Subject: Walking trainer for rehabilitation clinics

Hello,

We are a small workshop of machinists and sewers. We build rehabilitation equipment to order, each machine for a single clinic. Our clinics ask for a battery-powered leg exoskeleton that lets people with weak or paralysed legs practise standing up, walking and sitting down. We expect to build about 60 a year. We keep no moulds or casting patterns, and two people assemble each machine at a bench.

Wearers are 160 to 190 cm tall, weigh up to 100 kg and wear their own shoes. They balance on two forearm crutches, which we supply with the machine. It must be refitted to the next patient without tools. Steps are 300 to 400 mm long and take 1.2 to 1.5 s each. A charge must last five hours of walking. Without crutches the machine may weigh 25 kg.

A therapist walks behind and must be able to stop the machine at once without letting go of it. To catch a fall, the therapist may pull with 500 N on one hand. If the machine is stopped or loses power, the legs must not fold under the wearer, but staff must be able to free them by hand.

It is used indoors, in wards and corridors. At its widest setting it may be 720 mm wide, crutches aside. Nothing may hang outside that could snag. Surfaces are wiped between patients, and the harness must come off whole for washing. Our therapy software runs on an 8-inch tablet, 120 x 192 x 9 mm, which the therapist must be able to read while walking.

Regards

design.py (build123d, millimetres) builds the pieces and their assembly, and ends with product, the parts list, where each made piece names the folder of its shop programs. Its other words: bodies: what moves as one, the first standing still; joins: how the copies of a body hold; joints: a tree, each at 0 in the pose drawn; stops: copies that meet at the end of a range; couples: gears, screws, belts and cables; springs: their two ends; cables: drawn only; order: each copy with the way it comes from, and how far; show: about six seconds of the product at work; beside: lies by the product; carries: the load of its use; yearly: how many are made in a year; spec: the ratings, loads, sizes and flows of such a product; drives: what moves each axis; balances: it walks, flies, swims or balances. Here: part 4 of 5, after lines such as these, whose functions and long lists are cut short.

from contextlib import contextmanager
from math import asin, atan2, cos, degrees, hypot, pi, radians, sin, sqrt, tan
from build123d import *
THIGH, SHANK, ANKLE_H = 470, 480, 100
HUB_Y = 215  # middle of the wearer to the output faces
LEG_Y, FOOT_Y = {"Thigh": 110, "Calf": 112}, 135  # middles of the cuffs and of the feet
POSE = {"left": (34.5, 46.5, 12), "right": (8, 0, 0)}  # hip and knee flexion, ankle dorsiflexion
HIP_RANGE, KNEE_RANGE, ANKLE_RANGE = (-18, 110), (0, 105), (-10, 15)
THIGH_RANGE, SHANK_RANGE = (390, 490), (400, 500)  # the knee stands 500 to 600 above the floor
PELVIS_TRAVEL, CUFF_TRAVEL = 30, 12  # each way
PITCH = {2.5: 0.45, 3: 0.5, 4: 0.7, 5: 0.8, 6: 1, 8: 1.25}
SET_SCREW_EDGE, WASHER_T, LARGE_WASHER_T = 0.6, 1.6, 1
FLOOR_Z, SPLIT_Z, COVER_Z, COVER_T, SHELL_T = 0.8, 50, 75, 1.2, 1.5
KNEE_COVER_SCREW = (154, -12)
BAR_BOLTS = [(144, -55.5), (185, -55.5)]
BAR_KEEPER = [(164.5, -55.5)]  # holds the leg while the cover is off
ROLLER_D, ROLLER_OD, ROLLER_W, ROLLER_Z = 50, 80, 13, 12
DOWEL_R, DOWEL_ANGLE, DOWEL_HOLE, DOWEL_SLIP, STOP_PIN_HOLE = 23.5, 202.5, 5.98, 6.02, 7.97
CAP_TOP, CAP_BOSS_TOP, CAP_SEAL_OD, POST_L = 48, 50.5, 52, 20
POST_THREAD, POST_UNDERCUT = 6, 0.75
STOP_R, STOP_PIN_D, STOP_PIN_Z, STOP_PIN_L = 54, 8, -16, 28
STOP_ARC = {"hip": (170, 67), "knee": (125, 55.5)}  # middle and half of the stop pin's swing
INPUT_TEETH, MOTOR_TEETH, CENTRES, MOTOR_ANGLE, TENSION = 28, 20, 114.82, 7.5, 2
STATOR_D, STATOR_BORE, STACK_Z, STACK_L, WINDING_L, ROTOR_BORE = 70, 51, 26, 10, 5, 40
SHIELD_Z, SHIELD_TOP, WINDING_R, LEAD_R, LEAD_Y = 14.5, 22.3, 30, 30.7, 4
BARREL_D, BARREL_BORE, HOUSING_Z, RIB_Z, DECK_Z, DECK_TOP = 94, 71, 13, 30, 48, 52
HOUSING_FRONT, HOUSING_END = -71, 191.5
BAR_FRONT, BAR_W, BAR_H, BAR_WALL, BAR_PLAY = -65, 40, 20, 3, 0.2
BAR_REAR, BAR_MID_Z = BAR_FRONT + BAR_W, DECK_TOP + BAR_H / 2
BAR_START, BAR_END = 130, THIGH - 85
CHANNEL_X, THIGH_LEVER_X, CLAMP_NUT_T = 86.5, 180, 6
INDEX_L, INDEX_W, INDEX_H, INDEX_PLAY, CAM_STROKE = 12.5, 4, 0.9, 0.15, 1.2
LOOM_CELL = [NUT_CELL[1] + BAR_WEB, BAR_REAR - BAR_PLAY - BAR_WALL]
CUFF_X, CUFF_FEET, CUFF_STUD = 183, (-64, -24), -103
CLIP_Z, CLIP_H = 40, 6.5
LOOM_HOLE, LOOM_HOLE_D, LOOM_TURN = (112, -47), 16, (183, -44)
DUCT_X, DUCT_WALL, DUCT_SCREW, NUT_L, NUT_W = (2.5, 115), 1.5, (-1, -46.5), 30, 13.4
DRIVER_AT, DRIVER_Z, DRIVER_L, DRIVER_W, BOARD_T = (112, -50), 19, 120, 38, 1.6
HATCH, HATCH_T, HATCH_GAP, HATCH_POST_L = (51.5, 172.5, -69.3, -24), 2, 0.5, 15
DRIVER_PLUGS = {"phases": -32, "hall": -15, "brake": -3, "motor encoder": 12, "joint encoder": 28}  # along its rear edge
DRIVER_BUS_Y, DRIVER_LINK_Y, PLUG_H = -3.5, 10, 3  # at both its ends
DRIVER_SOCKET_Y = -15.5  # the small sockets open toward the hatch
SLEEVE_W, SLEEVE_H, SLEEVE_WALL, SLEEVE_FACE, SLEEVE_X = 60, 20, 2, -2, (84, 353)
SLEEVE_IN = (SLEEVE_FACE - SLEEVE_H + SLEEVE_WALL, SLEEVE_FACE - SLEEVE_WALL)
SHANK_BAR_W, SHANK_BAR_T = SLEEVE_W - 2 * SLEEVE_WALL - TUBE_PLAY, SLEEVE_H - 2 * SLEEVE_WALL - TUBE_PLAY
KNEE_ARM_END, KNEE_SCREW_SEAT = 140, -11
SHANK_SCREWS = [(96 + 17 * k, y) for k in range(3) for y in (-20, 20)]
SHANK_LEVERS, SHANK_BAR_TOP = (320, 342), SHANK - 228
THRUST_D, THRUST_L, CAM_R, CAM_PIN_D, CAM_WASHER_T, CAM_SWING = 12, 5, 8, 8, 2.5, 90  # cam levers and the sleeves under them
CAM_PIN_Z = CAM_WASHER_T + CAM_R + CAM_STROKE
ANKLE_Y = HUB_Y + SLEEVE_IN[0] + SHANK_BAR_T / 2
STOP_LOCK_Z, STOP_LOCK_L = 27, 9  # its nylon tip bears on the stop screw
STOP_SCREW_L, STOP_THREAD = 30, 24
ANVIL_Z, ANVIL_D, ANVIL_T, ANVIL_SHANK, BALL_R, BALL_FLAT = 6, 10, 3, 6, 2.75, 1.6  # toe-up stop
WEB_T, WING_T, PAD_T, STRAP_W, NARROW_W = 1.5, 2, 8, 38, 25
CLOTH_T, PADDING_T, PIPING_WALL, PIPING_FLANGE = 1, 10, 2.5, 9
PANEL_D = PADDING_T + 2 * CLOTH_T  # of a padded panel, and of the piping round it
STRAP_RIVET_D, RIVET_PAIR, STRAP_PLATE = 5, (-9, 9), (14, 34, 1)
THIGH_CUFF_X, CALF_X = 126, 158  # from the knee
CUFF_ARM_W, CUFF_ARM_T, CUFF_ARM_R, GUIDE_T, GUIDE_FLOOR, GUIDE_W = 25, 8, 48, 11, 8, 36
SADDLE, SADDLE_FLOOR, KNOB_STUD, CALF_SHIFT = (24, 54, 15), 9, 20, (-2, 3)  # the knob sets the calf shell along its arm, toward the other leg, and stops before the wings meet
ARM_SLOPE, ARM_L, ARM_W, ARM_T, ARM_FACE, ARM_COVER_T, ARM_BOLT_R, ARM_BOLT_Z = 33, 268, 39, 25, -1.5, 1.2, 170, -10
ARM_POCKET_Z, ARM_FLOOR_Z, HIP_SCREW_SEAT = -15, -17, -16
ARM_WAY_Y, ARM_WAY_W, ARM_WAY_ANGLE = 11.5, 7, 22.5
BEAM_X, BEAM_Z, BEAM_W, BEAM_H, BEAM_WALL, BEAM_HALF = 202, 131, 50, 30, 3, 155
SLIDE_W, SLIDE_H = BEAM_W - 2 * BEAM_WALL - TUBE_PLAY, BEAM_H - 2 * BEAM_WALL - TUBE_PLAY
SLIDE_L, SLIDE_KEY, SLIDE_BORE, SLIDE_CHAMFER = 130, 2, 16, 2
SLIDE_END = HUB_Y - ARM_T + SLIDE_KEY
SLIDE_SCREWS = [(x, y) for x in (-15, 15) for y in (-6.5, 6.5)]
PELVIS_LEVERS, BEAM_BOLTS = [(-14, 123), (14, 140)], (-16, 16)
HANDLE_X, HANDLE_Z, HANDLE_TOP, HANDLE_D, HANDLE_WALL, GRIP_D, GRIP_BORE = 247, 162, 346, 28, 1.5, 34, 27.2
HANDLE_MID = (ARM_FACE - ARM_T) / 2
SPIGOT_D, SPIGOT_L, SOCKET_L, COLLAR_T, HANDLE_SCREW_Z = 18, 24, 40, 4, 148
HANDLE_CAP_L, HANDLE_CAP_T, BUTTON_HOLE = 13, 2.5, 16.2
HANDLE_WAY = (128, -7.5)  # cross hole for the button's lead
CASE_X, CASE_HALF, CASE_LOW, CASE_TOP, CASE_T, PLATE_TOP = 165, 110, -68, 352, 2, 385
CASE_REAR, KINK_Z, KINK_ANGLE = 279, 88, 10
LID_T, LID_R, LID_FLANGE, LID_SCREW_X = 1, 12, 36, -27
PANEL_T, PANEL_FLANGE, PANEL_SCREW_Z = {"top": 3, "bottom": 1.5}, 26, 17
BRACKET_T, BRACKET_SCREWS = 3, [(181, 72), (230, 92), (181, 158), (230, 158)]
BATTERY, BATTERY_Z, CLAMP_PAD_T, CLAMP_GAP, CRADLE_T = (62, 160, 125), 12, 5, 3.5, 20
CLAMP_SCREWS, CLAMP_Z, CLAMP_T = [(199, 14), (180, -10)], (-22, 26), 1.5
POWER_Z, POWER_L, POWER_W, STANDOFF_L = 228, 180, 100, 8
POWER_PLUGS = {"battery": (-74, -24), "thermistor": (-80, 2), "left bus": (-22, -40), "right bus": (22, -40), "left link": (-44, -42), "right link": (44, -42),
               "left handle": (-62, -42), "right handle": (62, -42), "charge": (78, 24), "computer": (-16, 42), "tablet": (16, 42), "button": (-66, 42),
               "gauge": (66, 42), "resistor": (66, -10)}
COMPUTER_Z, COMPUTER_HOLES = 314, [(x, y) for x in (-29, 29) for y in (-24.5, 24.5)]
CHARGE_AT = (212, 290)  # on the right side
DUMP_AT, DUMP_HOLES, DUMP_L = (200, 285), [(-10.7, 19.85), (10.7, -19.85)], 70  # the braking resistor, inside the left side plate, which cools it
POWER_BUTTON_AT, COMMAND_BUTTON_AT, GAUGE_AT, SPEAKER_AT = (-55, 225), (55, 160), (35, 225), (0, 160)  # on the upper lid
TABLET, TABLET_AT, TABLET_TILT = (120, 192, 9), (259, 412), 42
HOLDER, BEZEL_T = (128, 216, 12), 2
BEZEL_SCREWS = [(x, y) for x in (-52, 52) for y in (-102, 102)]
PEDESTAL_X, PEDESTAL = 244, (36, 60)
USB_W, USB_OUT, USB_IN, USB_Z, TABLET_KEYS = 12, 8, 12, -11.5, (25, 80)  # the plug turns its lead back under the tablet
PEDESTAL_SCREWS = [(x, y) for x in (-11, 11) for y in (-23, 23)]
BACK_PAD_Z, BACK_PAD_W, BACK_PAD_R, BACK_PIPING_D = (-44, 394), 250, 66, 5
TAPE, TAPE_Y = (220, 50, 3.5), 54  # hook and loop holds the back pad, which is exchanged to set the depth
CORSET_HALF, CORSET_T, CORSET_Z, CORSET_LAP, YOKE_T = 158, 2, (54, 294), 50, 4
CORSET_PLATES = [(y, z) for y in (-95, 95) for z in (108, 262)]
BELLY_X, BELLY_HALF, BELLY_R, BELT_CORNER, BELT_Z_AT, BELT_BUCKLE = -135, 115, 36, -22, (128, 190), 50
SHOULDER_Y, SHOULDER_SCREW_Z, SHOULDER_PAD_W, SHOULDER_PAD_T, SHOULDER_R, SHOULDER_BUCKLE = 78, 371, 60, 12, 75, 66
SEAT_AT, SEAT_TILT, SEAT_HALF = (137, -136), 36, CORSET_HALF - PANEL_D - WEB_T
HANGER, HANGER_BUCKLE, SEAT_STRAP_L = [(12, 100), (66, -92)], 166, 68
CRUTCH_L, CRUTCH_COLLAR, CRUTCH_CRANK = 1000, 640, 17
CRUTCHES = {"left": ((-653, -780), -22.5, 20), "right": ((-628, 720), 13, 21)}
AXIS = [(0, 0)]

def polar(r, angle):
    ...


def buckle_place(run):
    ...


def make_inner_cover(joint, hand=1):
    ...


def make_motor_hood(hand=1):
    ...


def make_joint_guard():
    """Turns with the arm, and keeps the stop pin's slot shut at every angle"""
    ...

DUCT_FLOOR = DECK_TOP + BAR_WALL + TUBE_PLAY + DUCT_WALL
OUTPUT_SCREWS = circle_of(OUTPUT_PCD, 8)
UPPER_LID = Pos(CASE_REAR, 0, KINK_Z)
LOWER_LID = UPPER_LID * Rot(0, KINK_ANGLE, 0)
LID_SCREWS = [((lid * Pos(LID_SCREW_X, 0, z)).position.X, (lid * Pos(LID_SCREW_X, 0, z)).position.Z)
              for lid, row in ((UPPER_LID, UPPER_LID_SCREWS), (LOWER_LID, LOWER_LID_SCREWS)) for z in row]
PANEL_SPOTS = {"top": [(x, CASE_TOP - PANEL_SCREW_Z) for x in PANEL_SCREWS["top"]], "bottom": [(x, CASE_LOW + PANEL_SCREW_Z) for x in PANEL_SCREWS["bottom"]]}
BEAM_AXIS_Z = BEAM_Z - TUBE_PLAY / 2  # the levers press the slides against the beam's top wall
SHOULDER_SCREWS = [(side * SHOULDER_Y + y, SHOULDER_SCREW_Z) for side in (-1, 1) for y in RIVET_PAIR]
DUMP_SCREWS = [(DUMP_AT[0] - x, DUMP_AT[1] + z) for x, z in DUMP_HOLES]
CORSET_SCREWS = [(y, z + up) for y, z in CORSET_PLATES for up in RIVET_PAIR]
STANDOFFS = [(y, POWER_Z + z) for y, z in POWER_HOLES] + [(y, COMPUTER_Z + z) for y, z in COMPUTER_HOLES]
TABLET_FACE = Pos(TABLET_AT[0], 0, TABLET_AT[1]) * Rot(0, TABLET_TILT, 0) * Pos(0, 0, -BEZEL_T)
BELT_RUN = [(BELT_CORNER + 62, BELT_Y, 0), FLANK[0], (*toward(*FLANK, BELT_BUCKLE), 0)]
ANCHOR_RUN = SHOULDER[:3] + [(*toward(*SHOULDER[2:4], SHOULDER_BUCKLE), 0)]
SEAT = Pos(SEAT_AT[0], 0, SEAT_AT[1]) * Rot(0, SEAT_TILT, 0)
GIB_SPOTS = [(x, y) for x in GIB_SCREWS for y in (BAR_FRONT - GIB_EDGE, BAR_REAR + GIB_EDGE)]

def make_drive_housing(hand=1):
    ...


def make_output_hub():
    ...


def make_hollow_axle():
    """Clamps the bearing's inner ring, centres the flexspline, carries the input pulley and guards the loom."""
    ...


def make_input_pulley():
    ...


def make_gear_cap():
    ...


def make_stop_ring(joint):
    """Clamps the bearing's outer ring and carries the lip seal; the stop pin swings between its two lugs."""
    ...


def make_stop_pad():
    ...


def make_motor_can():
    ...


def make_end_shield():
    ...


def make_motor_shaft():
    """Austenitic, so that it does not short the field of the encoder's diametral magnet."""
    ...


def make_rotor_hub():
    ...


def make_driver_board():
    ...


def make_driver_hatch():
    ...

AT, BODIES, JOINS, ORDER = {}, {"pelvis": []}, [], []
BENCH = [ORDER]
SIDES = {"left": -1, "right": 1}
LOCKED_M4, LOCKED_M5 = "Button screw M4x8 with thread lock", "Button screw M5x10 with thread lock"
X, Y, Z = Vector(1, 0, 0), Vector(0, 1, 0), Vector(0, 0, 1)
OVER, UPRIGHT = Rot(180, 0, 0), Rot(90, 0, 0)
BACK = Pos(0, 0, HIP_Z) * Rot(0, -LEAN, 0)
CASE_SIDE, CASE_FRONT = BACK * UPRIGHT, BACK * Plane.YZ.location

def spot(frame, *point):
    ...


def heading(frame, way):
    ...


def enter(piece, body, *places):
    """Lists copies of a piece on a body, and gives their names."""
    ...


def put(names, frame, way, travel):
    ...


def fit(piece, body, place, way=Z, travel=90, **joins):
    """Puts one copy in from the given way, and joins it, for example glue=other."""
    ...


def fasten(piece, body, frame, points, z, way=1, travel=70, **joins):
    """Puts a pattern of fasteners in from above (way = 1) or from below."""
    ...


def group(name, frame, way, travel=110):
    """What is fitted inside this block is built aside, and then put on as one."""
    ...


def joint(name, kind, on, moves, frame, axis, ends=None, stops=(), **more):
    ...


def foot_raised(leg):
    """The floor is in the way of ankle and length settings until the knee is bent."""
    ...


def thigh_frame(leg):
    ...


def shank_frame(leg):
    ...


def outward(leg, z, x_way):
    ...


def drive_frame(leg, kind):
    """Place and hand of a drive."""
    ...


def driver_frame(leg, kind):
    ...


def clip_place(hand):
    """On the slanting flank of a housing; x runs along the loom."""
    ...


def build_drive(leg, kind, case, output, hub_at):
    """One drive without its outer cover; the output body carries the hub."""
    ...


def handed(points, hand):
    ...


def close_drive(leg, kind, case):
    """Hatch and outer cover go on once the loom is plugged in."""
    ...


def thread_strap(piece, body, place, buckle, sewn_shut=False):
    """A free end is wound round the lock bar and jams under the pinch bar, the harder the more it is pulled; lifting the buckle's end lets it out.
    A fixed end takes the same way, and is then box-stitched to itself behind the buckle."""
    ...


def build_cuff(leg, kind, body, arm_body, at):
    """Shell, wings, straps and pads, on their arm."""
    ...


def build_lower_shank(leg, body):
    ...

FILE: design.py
def build_pelvis_arm(leg, body, at):
    side, hand = SIDES[leg], -SIDES[leg]
    sloped, handle = at * Rot(0, 0, hand * ARM_SLOPE), handle_frame(leg)
    arm = fit(f"{leg.title()} pelvis arm", body, at)
    fit("Stop pin", body, sloped * Pos(STOP_R, 0, STOP_PIN_Z), press=arm)
    fit("Joint guard", body, sloped * Pos(0, 0, ARM_FACE), glue=arm)
    fit("Cable bush", body, at * Pos(BEAM_X, hand * BEAM_Z, ARM_POCKET_Z), press=arm)
    slide_at = BACK * Pos(BEAM_X, 0, BEAM_Z) * Rot(90 - 90 * side, 0, 0)
    slide = fit("Pelvis slide", body, slide_at, -Y)
    fit("Cable bush", body, slide_at * Pos(0, SLIDE_END - SLIDE_L, 0) * UPRIGHT, press=slide)
    fasten("Cap screw M6x20", body, at * Pos(BEAM_X, hand * BEAM_Z, 0), SLIDE_SCREWS, ARM_POCKET_Z)
    with group(f"{leg} handle", handle, Z):
        foot = fit("Handle foot", body, handle)
        tube = fit("Handle tube", body, handle * Pos(0, 0, COLLAR_T), glue=foot)
        fit("Handle grip", body, handle * Pos(0, 0, 1), Z, 200, glue=tube)
        top = handle * Pos(0, 0, HANDLE_TOP - HANDLE_Z)
        with group(f"{leg} handle cap", handle, Z):
            fit("Handle cap", body, top, glue=tube)
            put(enter("Stop switch", body, top) + enter("Stop mushroom", body, top), top, Z, 60)
            fasten("Panel nut", body, top, AXIS, -HANDLE_CAP_T, -1)
    fasten("Button screw M5x8", body, at, [(HANDLE_X, hand * HANDLE_SCREW_Z)], ARM_FACE)
    fit("Way plug", body, at * Plane.YZ.location * Pos(hand * HANDLE_WAY[0], HANDLE_WAY[1], HANDLE_X + 15))
    fit("Arm cover", body, sloped)
    for way in (-1, 1):
        fasten("Cap screw M5x10", body, sloped * UPRIGHT, [(ARM_BOLT_R, ARM_BOLT_Z)], way * (ARM_W / 2 + ARM_COVER_T), way)
    return slide


def handle_frame(leg):
    return BACK * Pos(HANDLE_X, SIDES[leg] * (HUB_Y + HANDLE_MID), HANDLE_Z) * Rot(0, 0, 90 * SIDES[leg])


def build_leg(leg):
    side, (hip, knee, _) = SIDES[leg], POSE[leg]
    arm, thigh, lower_thigh, shank, lower_shank = [f"{leg} {body}" for body in ("pelvis arm", "thigh", "lower thigh", "shank", "lower shank")]
    arm_at, shank_at = BACK * outward(leg, 0, X), shank_frame(leg) * outward(leg, 0, -Z)
    (hip_at, hand), (knee_at, _) = drive_frame(leg, "hip"), drive_frame(leg, "knee")
    top = COVER_Z + COVER_T

    # Pelvis arm and its two levers
    with group(arm, arm_at, Z, 160):
        slide = build_pelvis_arm(leg, arm, arm_at)
    beam, studs = BACK * Pos(BEAM_X, 0, BEAM_Z), handed(PELVIS_LEVERS, side)
    sleeves = fasten("Thrust sleeve", "pelvis", beam, studs, -SLIDE_H / 2, -1)
    levers = fasten("Pelvis lever", "pelvis", beam, studs, -SLIDE_H / 2 - THRUST_L, -1)
    fasten("Lock nut M6", "pelvis", beam, studs, SLIDE_H / 2 + BEAM_WALL)
    joint(f"{leg} pelvis width", "slide", "pelvis", arm, beam * Pos(0, side * BEAM_HALF, 0), Y * side, (-PELVIS_TRAVEL, PELVIS_TRAVEL),
          [(slide, levers[0])] * 2, holds_by=[sleeves[0], slide])

    # Hip drive and thigh bar
    hub_at = arm_at * Rot(0, 0, hand * (ARM_SLOPE + DOWEL_ANGLE) - DOWEL_ANGLE)
    with group(f"{leg} hip drive", hip_at, Z):
        housing = build_drive(leg, "hip", thigh, arm, hub_at)
        fasten("Cable bush", thigh, hip_at, handed([LOOM_HOLE], hand), DECK_TOP, press=housing)
    fasten("Cap screw M6x25", arm, hub_at, OUTPUT_SCREWS, HIP_SCREW_SEAT, -1)
    bar = fit(f"{leg.title()} thigh bar", thigh, hip_at)
    fasten("Cap screw M6x12", thigh, hip_at, handed(BAR_KEEPER, hand), DECK_TOP + BAR_WALL)
    fasten("Bar spacer", thigh, hip_at, handed(BAR_BOLTS, hand), DECK_TOP + BAR_WALL)
    close_drive(leg, "hip", thigh)
    fasten("Washer M6", thigh, hip_at, handed(BAR_BOLTS, hand), top)
    fasten("Button screw M6x40", thigh, hip_at, handed(BAR_BOLTS, hand), top + WASHER_T)
    joint(f"{leg} hip", "hinge", arm, thigh, hip_at * Pos(0, 0, ROLLER_Z), Z * side, [end - hip for end in HIP_RANGE])

    # Knee drive, clamped on the thigh bar
    front = knee_at * Plane((THIGH_LEVER_X, side * BAR_FRONT, BAR_MID_Z), x_dir=-X, z_dir=Y * -side).location
    lock = f"{leg} thigh lock"
    nut, = enter("Index nut", lock, front * Pos(0, 0, BAR_PLAY - BAR_WALL) * OVER)
    BENCH[-1].append({"put": [nut], "path": [heading(front, Z * -CAM_STROKE), heading(front, X * 130)]})
    fit(f"{leg.title()} loom guide", lower_thigh, knee_at, -X)
    with group(f"{leg} knee drive", knee_at, -X, 160):
        build_drive(leg, "knee", lower_thigh, shank, shank_at)
        for y, turn in ((BAR_FRONT, 90 + 90 * side), (BAR_REAR, 90 - 90 * side)):
            fit("Gib", lower_thigh, knee_at * Pos((CHANNEL_X + HOUSING_END) / 2, side * y, DECK_TOP + BAR_H) * Rot(0, 0, turn))
        fasten("Sunk screw M3x12", lower_thigh, knee_at, handed(GIB_SPOTS, side), COVER_Z)
    fasten("Button screw M3x10", lower_thigh, knee_at, handed([DUCT_SCREW], side), DUCT_FLOOR)
    wall = BAR_FRONT - HOUSING_FRONT
    fit("Thrust sleeve", lower_thigh, front * Pos(0, 0, wall))
    lever_at = front * Pos(0, 0, wall + THRUST_L)
    handle = f"{leg} thigh lever"
    lever, washer, stud = enter("Thigh lever", handle, lever_at) + enter("Thigh lever washer", lower_thigh, lever_at) + enter("Thigh lever stud", lock, lever_at)
    put([lever, washer, stud], lever_at, Z, 90)
    # With the lever open, a thumb presses it in, and the nut's teeth leave the rack
    joint(lock, "slide", lower_thigh, lock, lever_at, -Z, (0, CAM_STROKE), [(nut, bar), (lever, washer)], holds_by=[nut, bar], after={handle: CAM_SWING})
    joint(handle, "hinge", lock, handle, lever_at * Pos(0, 0, CAM_PIN_Z), -Y, (0, CAM_SWING), [(lever, stud)] * 2, holds_by=[lever, stud])
    close_drive(leg, "knee", lower_thigh)
    fasten("Large washer M5", lower_thigh, knee_at, handed([KNEE_COVER_SCREW], side), top)
    fasten(LOCKED_M5, lower_thigh, knee_at, handed([KNEE_COVER_SCREW], side), top + 1)
    joint(f"{leg} thigh length", "slide", thigh, lower_thigh, front, X, [end - THIGH for end in THIGH_RANGE], [(stud, bar)] * 2, holds_by=[nut, bar],
          after={handle: CAM_SWING, lock: CAM_STROKE, **foot_raised(leg)})

    # Shank
    with group(shank, shank_at, -Z):
        knee_arm = fit("Knee arm", shank, shank_at)
        fit("Stop pin", shank, shank_at * Pos(STOP_R, 0, STOP_PIN_Z), press=knee_arm)
        fit("Joint guard", shank, shank_at * Pos(0, 0, ARM_FACE), glue=knee_arm)
        fit("Shank sleeve", shank, shank_at, X)
        fit("Calf guide", shank, shank_at * Pos(0, 0, SLEEVE_FACE))
        fasten("Button screw M5x18", shank, shank_at, SHANK_SCREWS, SLEEVE_FACE + 4)
    fasten("Cap screw M6x20", shank, shank_at, OUTPUT_SCREWS, KNEE_SCREW_SEAT, -1)
    joint(f"{leg} knee", "hinge", lower_thigh, shank, knee_at * Pos(0, 0, ROLLER_Z), Z * -side, [end - knee for end in KNEE_RANGE])
    with group(lower_shank, shank_at, X, 130):
        shank_bar = build_lower_shank(leg, lower_shank)
    rearward, studs = shank_at * Rot(0, 0, -90 * side), [(0, side * x) for x in SHANK_LEVERS]
    sleeves = fasten("Thrust sleeve", shank, rearward, studs, SLEEVE_IN[0] + SHANK_BAR_T)
    levers = fasten("Shank lever", shank, rearward, studs, SLEEVE_IN[0] + SHANK_BAR_T + THRUST_L)
    fasten("Lock nut M6", shank, rearward, studs, SLEEVE_FACE - SLEEVE_H, -1)
    joint(f"{leg} shank length", "slide", shank, lower_shank, shank_at * Pos(SHANK_LEVERS[0], 0, ANKLE_Y - HUB_Y), X, [end - SHANK for end in SHANK_RANGE],
          [(shank_bar, levers[1]), (shank_bar, levers[0])], holds_by=[sleeves[0], shank_bar], after=foot_raised(leg))

    # Cuffs, each set for depth by a lever
    guide = knee_at * Pos(CUFF_X, 0, 0) * Rot(0, 0, 90 - 90 * side)
    fit("Thigh cuff guide", lower_thigh, guide, -Z)
    fasten("Sunk screw M5x30", lower_thigh, guide, [(0, y) for y in CUFF_FEET], -GUIDE_FLOOR, -1)
    for kind, link, at, clamp in (
            ("Thigh", lower_thigh, thigh_frame(leg) * Pos(0, side * LEG_Y["Thigh"], THIGH_CUFF_X - THIGH), knee_at * Pos(CUFF_X, side * CUFF_STUD, 0) * Rot(0, 0, 180)),
            ("Calf", shank, shank_frame(leg) * Pos(0, side * LEG_Y["Calf"], -CALF_X),
             shank_at * Pos(CALF_X, 0, SLEEVE_FACE + GUIDE_FLOOR + CUFF_ARM_T) * Rot(0, 0, 90 * side))):
        cuff = f"{leg} {kind.lower()} cuff"
        with group(cuff, at, X, 220):
            cuff_arm = build_cuff(leg, kind, cuff if kind == "Thigh" else f"{leg} calf shell", cuff, at)
        presser = lever = fit(f"{kind} cuff lever", link, clamp, Z, 30)
        if kind == "Thigh":
            presser, = fasten("Washer M6", link, clamp, AXIS, -GUIDE_FLOOR - CUFF_ARM_T, -1, 10)
            fasten("Lock nut M6", link, clamp, AXIS, -GUIDE_FLOOR - CUFF_ARM_T - WASHER_T, -1, 10)
        joint(f"{cuff} depth", "slide", link, cuff, Location(clamp.position, at.orientation), X, (-CUFF_TRAVEL, CUFF_TRAVEL), [(cuff_arm, lever)] * 2, holds_by=[presser, cuff_arm])


POWER_AT = CASE_FRONT * Pos(0, POWER_Z, CASE_X + STANDOFF_L)
COMPUTER_AT = CASE_FRONT * Pos(0, COMPUTER_Z, CASE_X + STANDOFF_L)
LID_FACE = BACK * UPPER_LID * Plane.YZ.location


def both_sides(piece, points, y, way=1, **joins):
    for side in (-1, 1):
        fasten(piece, "pelvis", CASE_SIDE, points, side * y, side * way, 30, **joins)


def build_back():
    body, inside, beam = "pelvis", CASE_HALF - CASE_T, [(y, BEAM_AXIS_Z) for y in BEAM_BOLTS]
    frame = fit("Back frame", body, BACK)
    both_sides("Clinch nut M4", LID_SCREWS + BRACKET_SCREWS, inside, -1, press=frame)
    fasten("Standoff", body, CASE_FRONT, STANDOFFS, CASE_X, press=frame)
    fasten("Clinch nut M4", body, CASE_FRONT, CORSET_SCREWS, CASE_X + CASE_T, press=frame)
    fasten("Clinch nut M4", body, CASE_FRONT, SHOULDER_SCREWS, CASE_X, -1, press=frame)
    fit("Pelvis beam", body, BACK * Pos(BEAM_X, 0, BEAM_AXIS_Z), Y, 300)
    for side in (-1, 1):
        fit("Beam bracket", body, CASE_SIDE * Pos(0, 0, side * (CASE_HALF + BRACKET_T / 2)), Z * side)
    both_sides("Button screw M4x10", BRACKET_SCREWS, CASE_HALF + BRACKET_T)
    for y, z in beam:
        fit("Beam spacer", body, CASE_FRONT * Pos(y, z, CASE_X + CASE_T), -Y, 220)
    fasten("Button screw M6x25", body, CASE_FRONT, beam, CASE_X, -1)
    for side, (y, z) in zip((-1, 1), beam):  # pushed in from the beam's ends, and held through the looms' holes
        BENCH[-1].append({"put": enter("Clamp nut", body, CASE_FRONT * Pos(y, z, BEAM_X - BEAM_W / 2 + BEAM_WALL)),
                          "path": [heading(BACK, X * 16), heading(BACK, Y * side * (BEAM_HALF + NUT_L))]})

    # Battery and boards
    fit("Battery cradle", body, CASE_FRONT * Pos(0, BATTERY_Z, CASE_X + CASE_T), Z, 130, glue=frame)
    fit("Battery", body, BACK * Pos(CASE_X + CASE_T + BATTERY[0] / 2, 0, BATTERY_Z), X, 130)
    with group("battery clamp", BACK, X, 130):
        clamp = fit("Battery clamp", body, BACK)
        both_sides("Clinch nut M4", CLAMP_SCREWS, inside - CLAMP_T, -1, press=clamp)
        fit("Battery pad", body, CASE_FRONT * Pos(0, sum(CLAMP_Z) / 2, CASE_X + CASE_T + BATTERY[0] + CLAMP_GAP - CLAMP_PAD_T), -Z, glue=clamp)
    both_sides(LOCKED_M4, CLAMP_SCREWS, CASE_HALF)
    fasten("Braking resistor", body, CASE_SIDE * Pos(*DUMP_AT, inside) * Rot(0, 180, 0), AXIS, 0)
    fasten("Button screw M3x10", body, CASE_SIDE, DUMP_SCREWS, CASE_HALF)
    fasten("Lock nut M3", body, CASE_SIDE, DUMP_SCREWS, inside - 2, -1)
    fit("Power board", body, POWER_AT, Z, 130)
    fit("Computer", body, COMPUTER_AT, Z, 130)
    fasten("Button screw M3x6", body, CASE_FRONT, STANDOFFS, CASE_X + STANDOFF_L + BOARD_T)
    fasten("Charge socket", body, CASE_SIDE, [CHARGE_AT], -CASE_HALF, -1)
    fasten("Panel nut", body, CASE_SIDE, [CHARGE_AT], -inside)

    # Panels, tablet and lids
    for end, at in (("bottom", BACK * Pos(0, 0, CASE_LOW) * OVER), ("top", BACK * Pos(0, 0, CASE_TOP))):
        with group(f"{end} panel", at, Z):
            panel = fit(f"{end.title()} panel", body, at)
            both_sides("Clinch nut M4", PANEL_SPOTS[end], inside - PANEL_T[end], -1, press=panel)
            if end == "top":
                face, foot = BACK * TABLET_FACE, at * Pos(PEDESTAL_X, 0, 0)
                fit("Cable bush", body, foot, press=panel)
                with group("tablet", at, Z):
                    holder = fit("Tablet holder", body, face)
                    fasten("Insert M4", body, face, BEZEL_SCREWS, 0, press=holder)
                    fasten("Insert M4", body, foot, PEDESTAL_SCREWS, 0, -1, press=holder)
                    fit("Tablet plug", body, face * Pos(0, TABLET[1] / 2, 0))
                    fit("Tablet", body, face * Pos(0, 0, -TABLET[2]))
                    fit("Tablet bezel", body, face)
                    fasten(LOCKED_M4, body, face, BEZEL_SCREWS, BEZEL_T)
                fasten("Button screw M4x10", body, foot, PEDESTAL_SCREWS, -PANEL_T[end], -1)
        both_sides(LOCKED_M4, PANEL_SPOTS[end], CASE_HALF)
    fit("Lower lid", body, BACK * LOWER_LID, X)
    with group("upper lid", BACK, X):
        lid = fit("Upper lid", body, BACK * UPPER_LID)
        fasten("Power button", body, LID_FACE, [POWER_BUTTON_AT], 0)
        fasten("Push button", body, LID_FACE, [COMMAND_BUTTON_AT], 0)
        fasten("Panel nut", body, LID_FACE, [POWER_BUTTON_AT, COMMAND_BUTTON_AT], -LID_T, -1)
        fasten("Charge gauge", body, LID_FACE, [GAUGE_AT], 0, glue=lid)
        fasten("Loudspeaker", body, LID_FACE, [SPEAKER_AT], -LID_T, -1, glue=lid)
    both_sides(LOCKED_M4, LID_SCREWS, CASE_HALF + LID_T)


def build_panel(outer, name, at, inward):
    """Gives the outer cloth and the lining, which are sewn together along the piping and shut the foam in."""
    cloth = fit(outer, "pelvis", at)
    fit(f"{name} padding", "pelvis", at, inward, 140)
    lining = fit(f"{name} lining", "pelvis", at, inward, 140)
    lay_piping(f"{name} piping", at, cloth, lining)
    return cloth, lining


def lay_piping(piece, at, *cloths):
    name, = enter(piece, "pelvis", at)
    BENCH[-1].append({"put": [name], "in_place": "wound"})
    JOINS.extend([name, cloth, "sew"] for cloth in cloths)


def build_harness():
    """The harness is sewn on the bench and then screwed on; the order adds its panels and straps one by one"""
    body, buckle_38 = "pelvis", f"Buckle {STRAP_W}"
    corset = fit("Corset", body, BACK, -X)
    fasten("Strap plate", body, CASE_FRONT, CORSET_PLATES, CASE_X - CORSET_T, -1, 12)
    fasten(LOCKED_M4, body, CASE_FRONT, CORSET_SCREWS, CASE_X - CORSET_T - STRAP_PLATE[2], -1, 12)

    # Cushion
    forward = BACK * Plane((CASE_X - CORSET_T, 0, sum(BACK_PAD_Z) / 2), x_dir=Z, z_dir=-X).location
    tapes, at = fasten("Hook and loop tape", body, forward, [(0, -TAPE_Y), (0, TAPE_Y)], 0, sew=corset), forward * Pos(0, 0, TAPE[2] + CLOTH_T)
    with group("back cushion", at, Z):
        backing = fit("Back pad backing", body, at, sew=tapes)
        fit("Back pad", body, at)
        lay_piping("Back pad piping", at, fit("Back pad cover", body, at, sew=backing))

    # Wings, and the seat band that hangs from them
    linings, straps = {}, []
    for leg, side in SIDES.items():
        with group(f"{leg} corset wing", BACK, Y * side, 16):
            cloth, linings[side] = build_panel(f"{leg.title()} corset wing", f"{leg.title()} wing", BACK, Y * -side)
            fit(f"{leg.title()} corset yoke", body, BACK, Y * side, sew=cloth)
        JOINS.append([linings[side], corset, "sew"])
        top, foot = [Vector(x, side * SEAT_HALF, z) for x, z in HANGER]
        at = BACK * Plane(top, x_dir=foot - top, z_dir=Y * side).location * Pos(HANGER_BUCKLE, 0, 0)
        with group(f"{leg} seat hanger", at, -Z, 30):
            buckle = fit(buckle_38, body, at)
            JOINS.append([thread_strap("Seat hanger", body, at * Rot(0, 0, 180) * UPRIGHT, buckle, sewn_shut=True), linings[side], "sew"])
            straps.append(thread_strap("Seat strap", body, at * UPRIGHT, buckle))
    with group("seat sling", BACK * SEAT, X, 40):
        band, _ = build_panel("Seat band", "Seat", BACK * SEAT, -X)
    JOINS.extend([strap, band, "sew"] for strap in straps)

    # Front panel on four belts
    with group("corset front", BACK, -X, 200):
        front, _ = build_panel("Corset front", "Front", BACK, X)
        for z in BELT_Z_AT:
            for side, turn in ((1, Rot()), (-1, OVER)):
                at = BACK * Pos(0, 0, z) * turn
                with group(f"corset belt {len(AT.get('Belt tab', ())) + 1}", at, Y - X, 40):
                    buckle = fit(buckle_38, body, at * buckle_place(BELT_RUN))
                    JOINS.append([thread_strap("Corset belt", body, at, buckle, sewn_shut=True), linings[side], "sew"])
                    JOINS.append([thread_strap("Belt tab", body, at * OVER, buckle), front, "sew"])

    # Shoulder straps
    for leg, side in SIDES.items():
        at = BACK * Pos(0, side * SHOULDER_Y, 0) * UPRIGHT
        with group(f"{leg} shoulder strap", at, Y):
            buckle = fit(buckle_38, body, at * buckle_place(ANCHOR_RUN))
            thread_strap("Shoulder anchor", body, at, buckle, sewn_shut=True)
            strap = thread_strap("Shoulder strap", body, at * OVER, buckle)
            fit("Shoulder pad", body, at, glue=strap)
        JOINS.append([strap, front, "sew"])
    fasten("Strap plate", body, CASE_FRONT * Rot(0, 0, 90), [(SHOULDER_SCREW_Z, side * SHOULDER_Y) for side in (-1, 1)], CASE_X + CASE_T + WEB_T, travel=12)
    fasten(LOCKED_M4, body, CASE_FRONT, SHOULDER_SCREWS, CASE_X + CASE_T + WEB_T + STRAP_PLATE[2], travel=12)


def build_crutch(leg):
    (x, y), splay, lean = CRUTCHES[leg]
    tilt = Rot(splay, lean, 0)
    upright = heading(tilt, Z)[2]
    foot = Pos(x, y, 6 - 6 * upright + 14 * sqrt(1 - upright ** 2)) * tilt
    fork = foot * Pos(0, 0, CRUTCH_L)
    parts = [("Crutch head", fork), ("Crutch tube", fork), ("Crutch collar", fork * Pos(0, 0, -CRUTCH_COLLAR)), ("Crutch leg", foot * Pos(0, 0, 14)), ("Crutch tip", foot)]
    names = [enter(piece, "pelvis", at)[0] for piece, at in parts]
    put(names, Pos(), Y * SIDES[leg], 200)
    if leg == "right":
        return names + [fit("Crutch remote", "pelvis", fork * Rot(0, -80, 0) * Pos(0, 0, 108), X, 40, snap=names[0])]
    return names


build_back()
for each_leg in SIDES:
    build_leg(each_leg)
build_harness()
CRUTCH_PARTS = [name for each_leg in SIDES for name in build_crutch(each_leg)]


# ======== Cables
CABLES = []
PAIR, LOOM, SHEATH = ("red rubber", "black rubber"), ("red rubber", "black rubber", "grey rubber"), ("grey rubber",)
PHASES = ("yellow rubber", "green rubber", "blue rubber")
LOOM_D, LEAD_D, PHASE_D = 2.8, 2.2, 2  # bus wires of 1.5 mm2, screened signal leads, thin-walled phase leads of 1.3 mm2


def on(body, frame, *points, hand=1):
    return [(body, (frame * Pos(x, hand * y, z)).position) for x, y, z in points]


def cable(d, finishes, route, starts=(), ends=()):
    """Wires side by side along a route of corners, which are rounded; at starts and ends each wire parts to its own pin."""
    spread = {1: 0, 2: 0.52 * d, 3: 0.6 * d}[len(finishes)]
    radius, points = 3.25 * d + spread, [p for _, p in route]
    ways = [(b - a).normalized() for a, b in zip(points, points[1:])]
    across = ways[0].cross(starts[0] - points[0]).cross(ways[0]).normalized() if starts else Plane((0, 0, 0), z_dir=ways[0]).x_dir
    stations = [(route[0][0], points[0], ways[0], across)]
    for (body, corner), before, after in zip(route[1:], ways, ways[1:]):
        angle = before.get_angle(after)
        reach = radius * tan(radians(angle / 2)) if angle > 30 else radius * tan(pi / 12)
        if angle > 0.5:
            stations.append((body, corner - before * reach, before, across))
            across = across.rotate(Axis((0, 0, 0), before.cross(after)), angle)
        stations.append((body, corner + after * reach, after, across))
    stations.append((route[-1][0], points[-1], ways[-1], across))
    for k, finish in enumerate(finishes):
        through = [[body, at + side.rotate(Axis((0, 0, 0), way), 360 * k / len(finishes)) * spread, way] for body, at, way, side in stations]
        for pins, end, beside in ((starts, 0, 1), (ends, -1, -2)):
            if pins:
                if (pins[k] - through[end][1]).length > (through[beside][1] - through[end][1]).length:
                    del through[beside]
                through[end][1] = pins[k]
        CABLES.append({"d": d, "finish": finish, "through": [[body, [round(v, 2) for v in at], [round(v, 4) for v in way]] for body, at, way in through]})


def wire_drive(leg, kind, body):
    at, hand = drive_frame(leg, kind)
    high, low, reader = DRIVER_Z - BOARD_T - PLUG_H, FLOOR_Z + SHELL_T + 1.6, STOP_ARC[kind][0] + 180
    x = {name: DRIVER_AT[0] + hand * offset for name, offset in DRIVER_PLUGS.items()}
    phases, hall = [spot(Rot(0, 0, MOTOR_ANGLE), CENTRES - LEAD_R, y, STACK_Z - WINDING_L - 1.2) for y in (-LEAD_Y, LEAD_Y)]
    across = [(x["phases"], -16, high)] if hand > 0 else [(92, -14, 9), (116, -16, 9), (x["phases"], -14, high - 2)]
    cable(PHASE_D, PHASES, on(body, at, phases, (*phases[:2], 7), *across, (x["phases"], DRIVER_AT[1] + DRIVER_W / 2 - 2, high), hand=hand))
    routes = {
        "hall": [hall, (*hall[:2], 7), (77, 0, 5), (90, -18, low)],
        "brake": [(x["brake"], -10.5, 6)],
        "motor encoder": [(124, 16.4, 71), (168, 18, 71), (168, 18, low), (160, -16, low)],
        "joint encoder": [(*polar(46, reader), 5), (*polar(57, reader), 5)] + ([(60, -35, 5)] if kind == "knee" else []) + [(70, -18, low)],
    }
    for name, route in routes.items():
        socket = x[name], DRIVER_AT[1] - DRIVER_SOCKET_Y
        cable(LEAD_D, SHEATH, on(body, at, *route, (*socket, low), (*socket, high), hand=hand))


def plug(name, out):
    """A point in front of one of the power board's plugs."""
    y, z = POWER_PLUGS[name]
    return CASE_X + STANDOFF_L + BOARD_T + out, y, POWER_Z + z


def pins_of(name, *offsets):
    return [(BACK * Pos(plug(name, 3)) * Pos(0, offset, 0)).position for offset in offsets]


def driver_pins(leg, kind, end):
    """Bus plus, bus minus and link at the end of a driver board that faces the joint (-1) or mid-thigh (1)."""
    side = end * drive_frame(leg, kind)[1]
    return [(driver_frame(leg, kind) * Pos(side * (DRIVER_L / 2 - deep), y, BOARD_T + PLUG_H)).position
            for deep, y in ((9, DRIVER_BUS_Y + side * 2.5), (9, DRIVER_BUS_Y - side * 2.5), (4, DRIVER_LINK_Y))]

def wire_leg(leg):
    side, (hip_at, hand), (knee_at, _) = SIDES[leg], drive_frame(leg, "hip"), drive_frame(leg, "knee")
    arm, thigh, lower_thigh = f"{leg} pelvis arm", f"{leg} thigh", f"{leg} lower thigh"
    arm_at = BACK * outward(leg, 0, X)
    bus_y, high, near, far = DRIVER_AT[1] - DRIVER_BUS_Y, DRIVER_Z - BOARD_T - PLUG_H, DRIVER_AT[0] - DRIVER_L / 2, DRIVER_AT[0] + DRIVER_L / 2
    drop = spot(clip_place(1), 0, 0, CLIP_H)[:2]
    round_barrel = [(*drop, 18), (25, bus_y - 4, high + 1), (near + 4, bus_y, high)]
    slack = [(BAR_START + x, y, BAR_MID_Z) for x, y in ((6, -41), (30, -32), (54, -46), (78, -32), (98, -49), (118, -32), (138, -49), (158, -32), (178, -49))]  # for the thigh's travel
    over_board = (DRIVER_Z + BAR_MID_Z) / 2 - 2
    wire_drive(leg, "hip", thigh)
    wire_drive(leg, "knee", lower_thigh)
    cable(LOOM_D, LOOM, on("pelvis", BACK, plug(f"{leg} bus", 3), plug(f"{leg} bus", 80), (255, side * 16, 162), (BEAM_X - 2, side * 14, 160), (BEAM_X - 2, side * 14, BEAM_Z))
          + on(arm, BACK, (BEAM_X - 2, side * (SLIDE_END - SLIDE_L), BEAM_Z))
          + on(arm, arm_at, (BEAM_X - 2, BEAM_Z, -5.2), hand=hand)
          + on(arm, arm_at * Rot(0, 0, hand * ARM_SLOPE), (200, 0, -5.2), (140, 0, -10), (STOP_R + 30, ARM_WAY_Y, -11), (ARM_WAY_Y / tan(radians(ARM_WAY_ANGLE)), ARM_WAY_Y, -11),
               (0, 0, -11), (0, 0, HOUSING_Z), hand=hand)
          + on(thigh, hip_at, (0, 0, 71.6), (*drop, 71.6), *round_barrel, hand=hand),
          pins_of(f"{leg} bus", 2.5, -2.5) + pins_of(f"{leg} link", 0), driver_pins(leg, "hip", -1))
    cable(LOOM_D, LOOM, on(thigh, hip_at, (far - 4, bus_y, high), (*LOOM_TURN, high), (*LOOM_TURN, over_board), (140, LOOM_TURN[1], over_board), (*LOOM_HOLE, over_board),
                           (*LOOM_HOLE, BAR_MID_Z), *slack, hand=hand)
          + on(lower_thigh, knee_at, (DUCT_X[1] + 10, sum(LOOM_CELL) / 2, BAR_MID_Z), (DUCT_X[0], DUCT_SCREW[1], BAR_MID_Z), (*drop, BAR_MID_Z), *round_barrel, hand=side),
          driver_pins(leg, "hip", 1), driver_pins(leg, "knee", -1))
    cable(LEAD_D, SHEATH, on("pelvis", BACK, plug(f"{leg} handle", 3), plug(f"{leg} handle", 75), (250, side * 26, 160), (BEAM_X + 5, side * 22, 156), (BEAM_X + 5, side * 22, BEAM_Z))
          + on(arm, BACK, (BEAM_X + 5, side * (SLIDE_END - SLIDE_L), BEAM_Z))
          + on(arm, arm_at, (BEAM_X + 5, BEAM_Z, -6), (HANDLE_X - 14, *HANDLE_WAY), (HANDLE_X, HANDLE_WAY[0], HANDLE_MID + 1.5),
               (HANDLE_X, HANDLE_TOP - 26, HANDLE_MID), hand=hand))


def wire_back():
    top, lid = BATTERY_Z + BATTERY[2] / 2, CASE_REAR - LID_T
    port, under_tablet = CASE_X + STANDOFF_L + 10, [spot(TABLET_FACE, x, y, USB_Z) for x, y in ((-8, 0), (0, 32), (0, TABLET[1] / 2 - USB_IN))]

    def lead(name, *route, d=LEAD_D, pins=()):
        cable(d, LOOM[:len(pins)] or SHEATH, on("pelvis", BACK, plug(name, 3), *route), pins_of(name, *pins))

    lead("battery", plug("battery", 72), (247, -68, 108), (212, -60, 98), (212, -60, top), d=4, pins=(3.6, -3.6))
    lead("thermistor", plug("thermistor", 84), (258, -76, 100), (212, -72, 90), (212, -72, top))
    lead("charge", plug("charge", CHARGE_AT[0] - plug("charge", 0)[0]), (CHARGE_AT[0], 70, CHARGE_AT[1]), (CHARGE_AT[0], CASE_HALF - 16, CHARGE_AT[1]), pins=(-4, 0, 4))
    lead("computer", plug("computer", 30), (port + 22, 14, COMPUTER_Z - 24.5), (port, 14, COMPUTER_Z - 24.5), d=3.4)
    lead("tablet", plug("tablet", 60), (PEDESTAL_X, 0, CASE_TOP - 20), (PEDESTAL_X, 0, CASE_TOP + 20), *under_tablet, d=3.4)
    for end in (-1, 1):
        (x, y, z), tag = plug("resistor", 3), (DUMP_AT[0], CASE_T + 9.5 - CASE_HALF, DUMP_AT[1] + end * (DUMP_L / 2 - 2))
        cable(LOOM_D, PAIR[:1], on("pelvis", BACK, (x, y + 2 * end, z), (x + 50, y + 2 * end, z), (x + 50, -45, tag[2]), (tag[0], -80, tag[2]), tag))
    for name, (y, z), deep in (("button", POWER_BUTTON_AT, 26), ("gauge", GAUGE_AT, 10)):
        lead(name, plug(name, 25), (CASE_REAR - deep - 20, y, KINK_Z + z), (CASE_REAR - deep, y, KINK_Z + z), d=1.4, pins=(-1.25, 1.25))
    y, z = SPEAKER_AT
    cable(1.4, PAIR, on("pelvis", BACK, (port, -14, COMPUTER_Z - 24.5), (port + 45, -14, COMPUTER_Z - 24.5), (lid - 24, y, KINK_Z + z), (lid - 5.5, y, KINK_Z + z)))
    y, z = COMMAND_BUTTON_AT
    cable(1.4, PAIR, on("pelvis", BACK, (port, 0, COMPUTER_Z - 24.5), (port + 30, 0, COMPUTER_Z - 24.5), (CASE_REAR - 46, y, KINK_Z + z), (CASE_REAR - 26, y, KINK_Z + z)))


wire_back()
for each_leg in SIDES:
    wire_leg(each_leg)


# ======== List of pieces
# Cuff liners, strap pads, yokes and shoulder pads are cut from closed-cell foam sheet that is sold faced with wipe-clean fabric; the facing is no piece of its own
AL7075, AL6061, AL5052 = "aluminium 7075-T6", "aluminium 6061-T6", "aluminium 5052-H32"
STEEL, STAINLESS = "alloy steel 42CrMo4", "stainless steel 304"
ANODISED, PLASTIC = "#161618 anodised", "#1a1a1c plastic"
CLOTH, QUILT, WEBBING = "#16171c fabric", "#20232c fabric", "#1c1c20 fabric"
ROLLER = "crossed roller bearing RB5013, 50 x 80 x 13, 20.9 kN static"
GEAR = "flat strain wave gear set, size 25, 100 to 1, 47 N m rated, 110 N m peak"
FRAMELESS = "frameless torque motor 70 x 10, bore 40, 0.75 N m, Hall sensors, wound for 24 V 14.4 A, 3500 rpm, 275 W"
BRAKE = "slim spring-applied brake 1 N m, 24 V 6 W, bore 8, 52 x 14.5, with latching hand release"
STOP_BUTTON = "short emergency stop switch M16, 30 mm mushroom, twist release, 2 NC, 3 A"
CAM_LEVER = "cam clamping lever 60, M6 x {} stud, 4 kN, stroke 1.2"
SIDE_RELEASE = "dual-adjust side-release buckle for {} mm webbing, with a ladder lock at each end"
WELT = "hollow foam welt, with two sewing flanges"
CRUTCH = "pair of forearm crutches, 130 kg"


def made(material, finish=ANODISED):
    return {"material": material, "finish": finish}


def standard(name):
    return {"bought": name}


def screw(name):
    return {"bought": name, "finish": "zinc steel"}


def bought(name, material, grams, finish=None, **more):
    return {"bought": name, "material": material, "grams": grams, "finish": finish or material, **more}


def thread(male, d, z0, z1, pitch=None):
    return {"male": male, "d": d, "pitch": pitch or PITCH[d], "from": [0, 0, z0], "to": [0, 0, z1]}


def standoff(length, stud, grams):
    return bought(f"male-female hexagon standoff M3 x {length} + {stud}, 5.5 across flats, aluminium", "aluminium", grams,
                  threads=[thread(True, 3, -POST_UNDERCUT, -stud), thread(False, 3, length, length - POST_THREAD)])


def piping(d, make, grams):
    return bought(f"cloth piping {d} mm on a {make}, by the metre", "fabric", grams, CLOTH)


def cam_lever(stud):
    return bought(CAM_LEVER.format(stud), "aluminium", 22 + stud // 5, ANODISED, threads=[thread(True, 6, 0, -stud)])


def copies(name, piece):
    return [place * piece for place in AT[name]]


PIECES = {
    # Drives
    "Drive housing A": made(AL7075),
    "Drive housing B": made(AL7075),
    "Output hub": made(AL7075),
    "Hollow axle": made(STEEL, "steel"),
    "Hip stop ring": made(AL7075),
    "Knee stop ring": made(AL7075),
    "Stop pad": made("rubber", "black rubber"),
    "Joint guard": made(AL5052),
    "Input pulley": made(AL7075, "aluminium"),
    "Gear cap": made(AL7075, "aluminium"),
    "Motor can": made(AL6061, "aluminium"),
    "End shield": made(AL6061, "aluminium"),
    "Motor shaft": made(STAINLESS, "stainless steel"),
    "Rotor hub": made(AL7075, "aluminium"),
    "Driver board": made("FR4", "green plastic"),
    "Driver hatch": made("ABS", PLASTIC),
    "Left hip inner cover": made("PA12", PLASTIC),
    "Right hip inner cover": made("PA12", PLASTIC),
    "Left knee inner cover": made("PA12", PLASTIC),
    "Right knee inner cover": made("PA12", PLASTIC),
    "Motor hood A": made("PA12", PLASTIC),
    "Motor hood B": made("PA12", PLASTIC),
    "Hip outer cover": made(AL5052),
    "Knee outer cover": made(AL5052),
    "Hip axis cap": made(AL6061, "aluminium"),
    "Knee axis cap": made(AL6061, "aluminium"),
    "Crossed roller inner ring": bought(ROLLER, "steel", 113),
    "Crossed roller outer ring": bought(ROLLER, "steel", 157),
    "Circular spline": bought(GEAR, "steel", 120),
    "Flexspline": bought(GEAR, "steel", 42),
    "Wave generator": bought(GEAR, "steel", 78),
    "Input bearing inner ring": standard("BEARING 6802"),
    "Input bearing outer ring": standard("BEARING 6802"),
    "Motor bearing inner ring": standard("BEARING 6900"),
    "Motor bearing outer ring": standard("BEARING 6900"),
    "Stator stack": bought(FRAMELESS, "steel", 89.2),
    "Stator windings": bought(FRAMELESS, "copper", 102.9),
    "Hall sensors": bought(FRAMELESS, "FR4", 2.9, "green plastic"),
    "Motor rotor": bought(FRAMELESS, "steel", 71.6),
    "Brake body": bought(BRAKE, "steel", 123, "blackened steel"),
    "Brake rotor": bought(BRAKE, "steel", 16),
    "Brake release": bought(BRAKE, "steel", 6, "zinc steel"),
    "Motor pulley": bought("timing pulley HTD 5M, 20 teeth, 9 wide, two flanges, bore 8 with keyway", "aluminium", 21),
    "Belt": bought("timing belt round-tooth 5 mm, 9 wide, endless, 350 long, 70 teeth", "rubber", 10.7, "black rubber", flexible=True),
    "Shaft key": bought("feather key 2 x 2 x 8, DIN 6885, C45", "steel", 0.24),
    "Circlip 15": bought("shaft circlip DIN 471 15 x 1", "spring steel", 0.67, "blackened steel", flexible=True),
    "Circlip 8": bought("shaft circlip DIN 471 8 x 0.8", "spring steel", 0.2, "blackened steel", flexible=True),
    "Wave washer": bought("wave spring washer for a 22 mm bearing, 21.6 x 17.8, 0.7 fitted, 30 N", "spring steel", 0.3, "steel", flexible=True),
    "Output seal": bought("rotary shaft seal 58 x 68 x 4, NBR", "rubber NBR", 4, "black rubber"),
    "Input seal": bought("rotary shaft seal 45 x 52 x 4, NBR", "rubber NBR", 3, "black rubber"),
    "Gear cap O-ring": standard("ORING 67x1.5"),
    "Encoder magnet": standard("MAGNET 5x2"),
    "Motor encoder": bought("on-axis magnetic encoder module, 14 bit, 3.3 V", "FR4", 4, "green plastic"),
    "Encoder ring": bought("magnetic encoder ring 64, bore 58, absolute 18 bit", "steel", 13, "blackened steel"),
    "Encoder reader": bought("magnetic encoder reader for ring 64, absolute 18 bit, 3.3 V", "FR4", 3, "green plastic"),
    "Post": standoff(POST_L, 4.5, 1.4),
    "Hatch post": standoff(HATCH_POST_L, 6, 1.06),
    "Loom clip": bought("self-adhesive open nylon cable clip for a 6 mm bundle, base 14 x 14", "PA6", 0.8, PLASTIC),
    # Thighs, shanks and feet
    "Left thigh bar": made(AL6061),
    "Right thigh bar": made(AL6061),
    "Gib": made(AL7075),
    "Clamp nut": made(STAINLESS, "stainless steel"),
    "Index nut": made(STAINLESS, "stainless steel"),
    "Left loom guide": made("PA12", PLASTIC),
    "Right loom guide": made("PA12", PLASTIC),
    "Knee arm": made(AL7075),
    "Shank sleeve": made(AL6061),
    "Shank bar": made(AL7075),
    "Ankle pin": made(STAINLESS, "stainless steel"),
    "Left ankle spring": made("spring steel", "steel"),
    "Right ankle spring": made("spring steel", "steel"),
    "Stirrup": made(AL7075),
    "Ankle bush": bought("flanged composite bush 12 x 14 x 7, flange 20", "mild steel strip with sintered bronze and PTFE lining", 3.35, "tin-plated steel"),
    "Left footplate": made(AL7075),
    "Right footplate": made(AL7075),
    "Foot tray": made(AL5052),
    "Tread": made("rubber", "black rubber"),
    "Heel band": made("ABS", PLASTIC),
    "Heel pad": made("foam", CLOTH),
    "Toe strap": made("fabric", WEBBING),
    "Instep strap": made("fabric", WEBBING),
    "Ankle strap": made("fabric", WEBBING),
    "Toe pad": made("foam", CLOTH),
    "Instep pad": made("foam", CLOTH),
    "Ankle pad": made("foam", CLOTH),
    # Cuffs
    "Thigh cuff guide": made(AL7075),
    "Calf guide": made(AL7075),
    "Thigh cuff arm": made(AL7075),
    "Calf cuff arm": made(AL7075),
    "Thigh cuff shell": made(AL5052),
    "Calf cuff shell": made(AL5052),
    "Thigh cuff liner": made("foam", CLOTH),
    "Calf cuff liner": made("foam", CLOTH),
    "Calf saddle": made(AL7075),
    "Thigh cuff wing": made("fabric", CLOTH),
    "Calf cuff wing": made("fabric", CLOTH),
    "Thigh strap": made("fabric", WEBBING),
    "Calf strap": made("fabric", WEBBING),
    "Thigh strap pad": made("foam", CLOTH),
    "Calf strap pad": made("foam", CLOTH),
    "Strap plate": made(AL5052),
    # Pelvis and handles
    "Pelvis beam": made(AL6061),
    "Pelvis slide": made(AL7075),
    "Left pelvis arm": made(AL7075),
    "Right pelvis arm": made(AL7075),
    "Arm cover": made(AL5052),
    "Handle foot": made(AL7075),
    "Handle tube": made(AL6061, "aluminium"),
    "Handle cap": made(AL6061),
    "Handle grip": bought("ribbed foam rubber grip 28 x 34 x 170, open ends", "rubber", 30, "black rubber"),
    "Stop switch": bought(STOP_BUTTON, "PA6", 12, PLASTIC, threads=[thread(True, 16, 0, -12, 1)]),
    "Stop mushroom": bought(STOP_BUTTON, "PA6", 6, "red plastic"),
    "Push button": bought("stainless push button M16, momentary, flush, 24 V 3 A", "stainless steel", 14, threads=[thread(True, 16, 0, -12, 1)]),
    # Back unit
    "Back frame": made(AL5052),
    "Beam bracket": made(AL5052),
    "Upper lid": made(AL5052),
    "Lower lid": made(AL5052),
    "Top panel": made(AL5052),
    "Bottom panel": made(AL5052),
    "Battery clamp": made(AL5052, "aluminium"),
    "Battery cradle": made("foam", "dark grey foam"),
    "Battery pad": made("foam", "dark grey foam"),
    "Power board": made("FR4", "green plastic"),
    "Tablet holder": made("PA12", PLASTIC),
    "Tablet bezel": made(AL5052),
    "Battery": bought("lithium-ion battery pack 7S3P of 21700 cells, 25.9 V 16.5 Ah 427 Wh, 40 A, with protection board and thermistor", "ABS", 1900, "blue plastic"),
    "Braking resistor": bought("aluminium-housed wirewound resistor 4.7 ohm 50 W, 250 W for 5 s", "aluminium", 32),
    "Computer": bought("single-board computer 85 x 56, 5 V 5 W, with wireless LAN, short-range radio, inertial sensor and class D audio amplifier", "FR4", 55, "green plastic"),
    "Tablet": bought("tablet computer 8 inch, 1280 x 800, 5 V", "PC-ABS", 310, "#0c0e12 plastic"),
    "Tablet plug": bought("USB-C plug, U-shaped, moulded on its lead, 5 V 3 A", "PVC", 4, PLASTIC),
    "Power button": bought("stainless push switch M16, latching, flush, 36 V 3 A", "stainless steel", 14, threads=[thread(True, 16, 0, -12, 1)]),
    "Charge socket": bought("WS16 charging socket, 3 pins, 250 V 10 A", "zinc", 10, "chrome", threads=[thread(True, 16, 0, -12, 1)]),
    "Charge gauge": bought("LED battery gauge module, five bars, 7S lithium, 10 mA", "ABS", 9, PLASTIC),
    "Loudspeaker": bought("mylar loudspeaker 40 mm, 8 ohm, 1 W", "steel", 9, PLASTIC),
    # Harness
    "Back pad": made("foam", "dark grey foam"),
    "Back pad cover": made("fabric", QUILT),
    "Back pad backing": made("fabric", CLOTH),
    "Back pad piping": piping(BACK_PIPING_D, "polyester cord, with a sewing flange", 10),
    "Hook and loop tape": bought("sew-on hook and loop tape, 50 wide, both halves, by the metre", "fabric", 8, WEBBING),
    "Corset": made("fabric", CLOTH),
    "Left corset wing": made("fabric", QUILT),
    "Left wing padding": made("foam", "dark grey foam"),
    "Left wing lining": made("fabric", CLOTH),
    "Left wing piping": piping(PANEL_D, WELT, 18),
    "Left corset yoke": made("foam", QUILT),
    "Right corset wing": made("fabric", QUILT),
    "Right wing padding": made("foam", "dark grey foam"),
    "Right wing lining": made("fabric", CLOTH),
    "Right wing piping": piping(PANEL_D, WELT, 18),
    "Right corset yoke": made("foam", QUILT),
    "Corset front": made("fabric", QUILT),
    "Front padding": made("foam", "dark grey foam"),
    "Front lining": made("fabric", CLOTH),
    "Front piping": piping(PANEL_D, WELT, 24),
    "Seat band": made("fabric", QUILT),
    "Seat padding": made("foam", "dark grey foam"),
    "Seat lining": made("fabric", CLOTH),
    "Seat piping": piping(PANEL_D, WELT, 22),
    "Corset belt": made("fabric", WEBBING),
    "Belt tab": made("fabric", WEBBING),
    "Shoulder anchor": made("fabric", WEBBING),
    "Shoulder strap": made("fabric", WEBBING),
    "Shoulder pad": made("foam", CLOTH),
    "Seat hanger": made("fabric", WEBBING),
    "Seat strap": made("fabric", WEBBING),
    "Buckle 38": bought(SIDE_RELEASE.format(STRAP_W), "acetal (POM)", 18, PLASTIC),
    "Buckle 25": bought(SIDE_RELEASE.format(NARROW_W), "acetal (POM)", 11, PLASTIC),
    # Crutches
    "Crutch head": bought(CRUTCH, "PP", 240, PLASTIC),
    "Crutch tube": bought(CRUTCH, "aluminium", 160, ANODISED),
    "Crutch collar": bought(CRUTCH, "PP", 5, "grey plastic"),
    "Crutch leg": bought(CRUTCH, "aluminium", 115, ANODISED),
    "Crutch tip": bought(CRUTCH, "rubber", 40, "grey rubber"),
    "Crutch remote": bought("Bluetooth handlebar remote, two buttons, own coin cell, spring clip for a 32 mm grip", "PC-ABS", 12, PLASTIC),
    # Levers and fasteners
    "Calf cuff lever": cam_lever(15),
    "Thigh cuff lever": cam_lever(25),
    "Thigh lever": bought(CAM_LEVER.format(20), "aluminium", 14, ANODISED),
    "Thigh lever washer": bought(CAM_LEVER.format(20), "steel", 3, "blackened steel"),
    "Thigh lever stud": bought(CAM_LEVER.format(20), "steel", 9, "blackened steel", threads=[thread(True, 6, 0, -20)]),
    "Shank lever": cam_lever(30),
    "Pelvis lever": cam_lever(40),
    "Star knob": bought(f"star knob 25, tall, with a steel stud M6 x {KNOB_STUD}", "PA6", 13, PLASTIC, threads=[thread(True, 6, 0, -KNOB_STUD)]),
    "Thrust sleeve": bought("aluminium round spacer M6 x 5, plain, outside 12", "aluminium", 1.1),
    "Beam spacer": bought("aluminium round spacer M6 x 10, plain, outside 12", "aluminium", 2.2),
    "Bar spacer": bought("aluminium round spacer M6 x 20, plain, outside 12", "aluminium", 4.4),
    "Cable bush": bought("push-in nylon cable bush, hole 16, bore 14", "PA6", 0.6, PLASTIC),
    "Panel nut": bought("thin panel nut M16x1, hexagon 19, 3 thick, brass", "brass", 3, threads=[thread(False, 16, 0, 3, 1)]),
    "Large washer M5": bought("large or penny washer ISO7093 M5, 15 x 1, zinc steel", "steel", 1.2, "zinc steel"),
    "Washer M5": standard("ISO7089 M5"),
    "Washer M6": standard("ISO7089 M6"),
    "Lock nut M6": standard("ISO7040 M6"),
    "Lock nut M5": standard("ISO7040 M5"),
    "Lock nut M3": standard("ISO10511 M3"),
    "Clinch nut M4": standard("CLINCH M4"),
    "Standoff": standard("STANDOFF M3x8"),
    "Insert M4": standard("INSERT M4x6"),
    "Cuff rivet": standard("RIVET 5x5.5"),
    "Long cuff rivet": standard("RIVET 5x7"),
    "Foot rivet": standard("RIVET 5x4"),
    "Heel rivet": standard("RIVET 4x3.5"),
    "Dowel 6x16": standard("ISO2338 6x16"),
    "Dowel 3x8": standard("ISO2338 3x8"),
    "Stop pin": bought("hardened ground stop pin, ISO 8734, 8 m6, 28 long, 60 HRC", "bearing steel 100Cr6", 11, "steel"),
    "Stop anvil": bought("hardened rest button, head 10 x 3, shank 6 n6 x 6, 58 HRC", "bearing steel 100Cr6", 3, "steel"),
    "Ankle stop screw with nylon patch": bought(f"ball-ended thrust screw M8 x {STOP_SCREW_L}, hardened flat-faced ball that swivels 9 degrees, nylon patch", "steel", 9.6, "blackened steel",
                                                threads=[thread(True, 8, STOP_SCREW_L - BALL_FLAT, 0)]),
    "Stop lock screw": bought("nylon-tipped button head screw M5, 9 long over its tip", "steel", 2.2, "zinc steel", threads=[thread(True, 5, 0, 1 - STOP_LOCK_L)]),
    "Way plug": standard("ISO4026 M8x6"),
    "Button screw M4x8 with thread lock": screw("ISO7380 M4x8"),
    "Button screw M5x10 with thread lock": screw("ISO7380 M5x10"),
    "Button screw M3x6": screw("ISO7380 M3x6"),
    "Button screw M3x10": screw("ISO7380 M3x10"),
    "Button screw M4x10": screw("ISO7380 M4x10"),
    "Button screw M5x8": screw("ISO7380 M5x8"),
    "Button screw M5x18": screw("ISO7380 M5x18"),
    "Button screw M5x20": screw("ISO7380 M5x20"),
    "Button screw M6x25": screw("ISO7380 M6x25"),
    "Button screw M6x40": screw("ISO7380 M6x40"),
    "Cap screw M3x8": screw("ISO4762 M3x8"),
    "Cap screw M3x16": screw("ISO4762 M3x16"),
    "Cap screw M5x10": screw("ISO4762 M5x10"),
    "Cap screw M5x16": screw("ISO4762 M5x16"),
    "Cap screw M6x12": screw("ISO4762 M6x12"),
    "Cap screw M6x20": screw("ISO4762 M6x20"),
    "Cap screw M6x25": screw("ISO4762 M6x25"),
    "Sunk screw M3x8": screw("ISO10642 M3x8"),
    "Sunk screw M3x12": screw("ISO10642 M3x12"),
    "Sunk screw M3x20": screw("ISO10642 M3x20"),
    "Sunk screw M6x20": screw("ISO10642 M6x20"),
    "Sunk screw M5x30": screw("ISO10642 M5x30"),
}
for piece_name, entry in PIECES.items():
    if "bought" not in entry:
        entry["folder"] = piece_name.lower().replace(" ", "_")


def stride(left, right, seconds=0.5):
    """One key of the gait: hip flexion, knee flexion and dorsiflexion of each leg."""
    return {"move": {f"{leg} {name}": angle - drawn for leg, angles in (("left", left), ("right", right))
                     for name, angle, drawn in zip(("hip", "knee", "ankle"), angles, POSE[leg])}, "seconds": seconds}


STANCE, PUSH_OFF, LIFT, SWING, HEEL_STRIKE = POSE["right"], (-4, 14, 12), (22, 66, 10), POSE["left"], (29, 4, -4)
GAIT = [stride(HEEL_STRIKE, PUSH_OFF), stride(STANCE, LIFT), stride(STANCE, SWING), stride(PUSH_OFF, HEEL_STRIKE), stride(LIFT, STANCE), stride(SWING, STANCE)]

if __name__ == "__main__":
    assembly = Compound(children=[
        *copies("Drive housing A", make_drive_housing()),  # Drive housing A
        *copies("Drive housing B", make_drive_housing(-1)),  # Drive housing B
        *copies("Output hub", make_output_hub()),  # Output hub
        *copies("Hollow axle", make_hollow_axle()),  # Hollow axle
        *copies("Hip stop ring", make_stop_ring("hip")),  # Hip stop ring
        *copies("Knee stop ring", make_stop_ring("knee")),  # Knee stop ring
        *copies("Stop pad", make_stop_pad()),  # Stop pad
        *copies("Joint guard", make_joint_guard()),  # Joint guard
        *copies("Input pulley", make_input_pulley()),  # Input pulley
        *copies("Gear cap", make_gear_cap()),  # Gear cap
        *copies("Motor can", make_motor_can()),  # Motor can
        *copies("End shield", make_end_shield()),  # End shield
        *copies("Motor shaft", make_motor_shaft()),  # Motor shaft
        *copies("Rotor hub", make_rotor_hub()),  # Rotor hub
        *copies("Driver board", make_driver_board()),  # Driver board
        *copies("Driver hatch", make_driver_hatch()),  # Driver hatch
        *copies("Left hip inner cover", make_inner_cover("hip")),  # Left hip inner cover
        *copies("Right hip inner cover", make_inner_cover("hip", -1)),  # Right hip inner cover
        *copies("Left knee inner cover", make_inner_cover("knee", -1)),  # Left knee inner cover
        *copies("Right knee inner cover", make_inner_cover("knee")),  # Right knee inner cover
        *copies("Motor hood A", make_motor_hood()),  # Motor hood A
        *copies("Motor hood B", make_motor_hood(-1)),  # Motor hood B
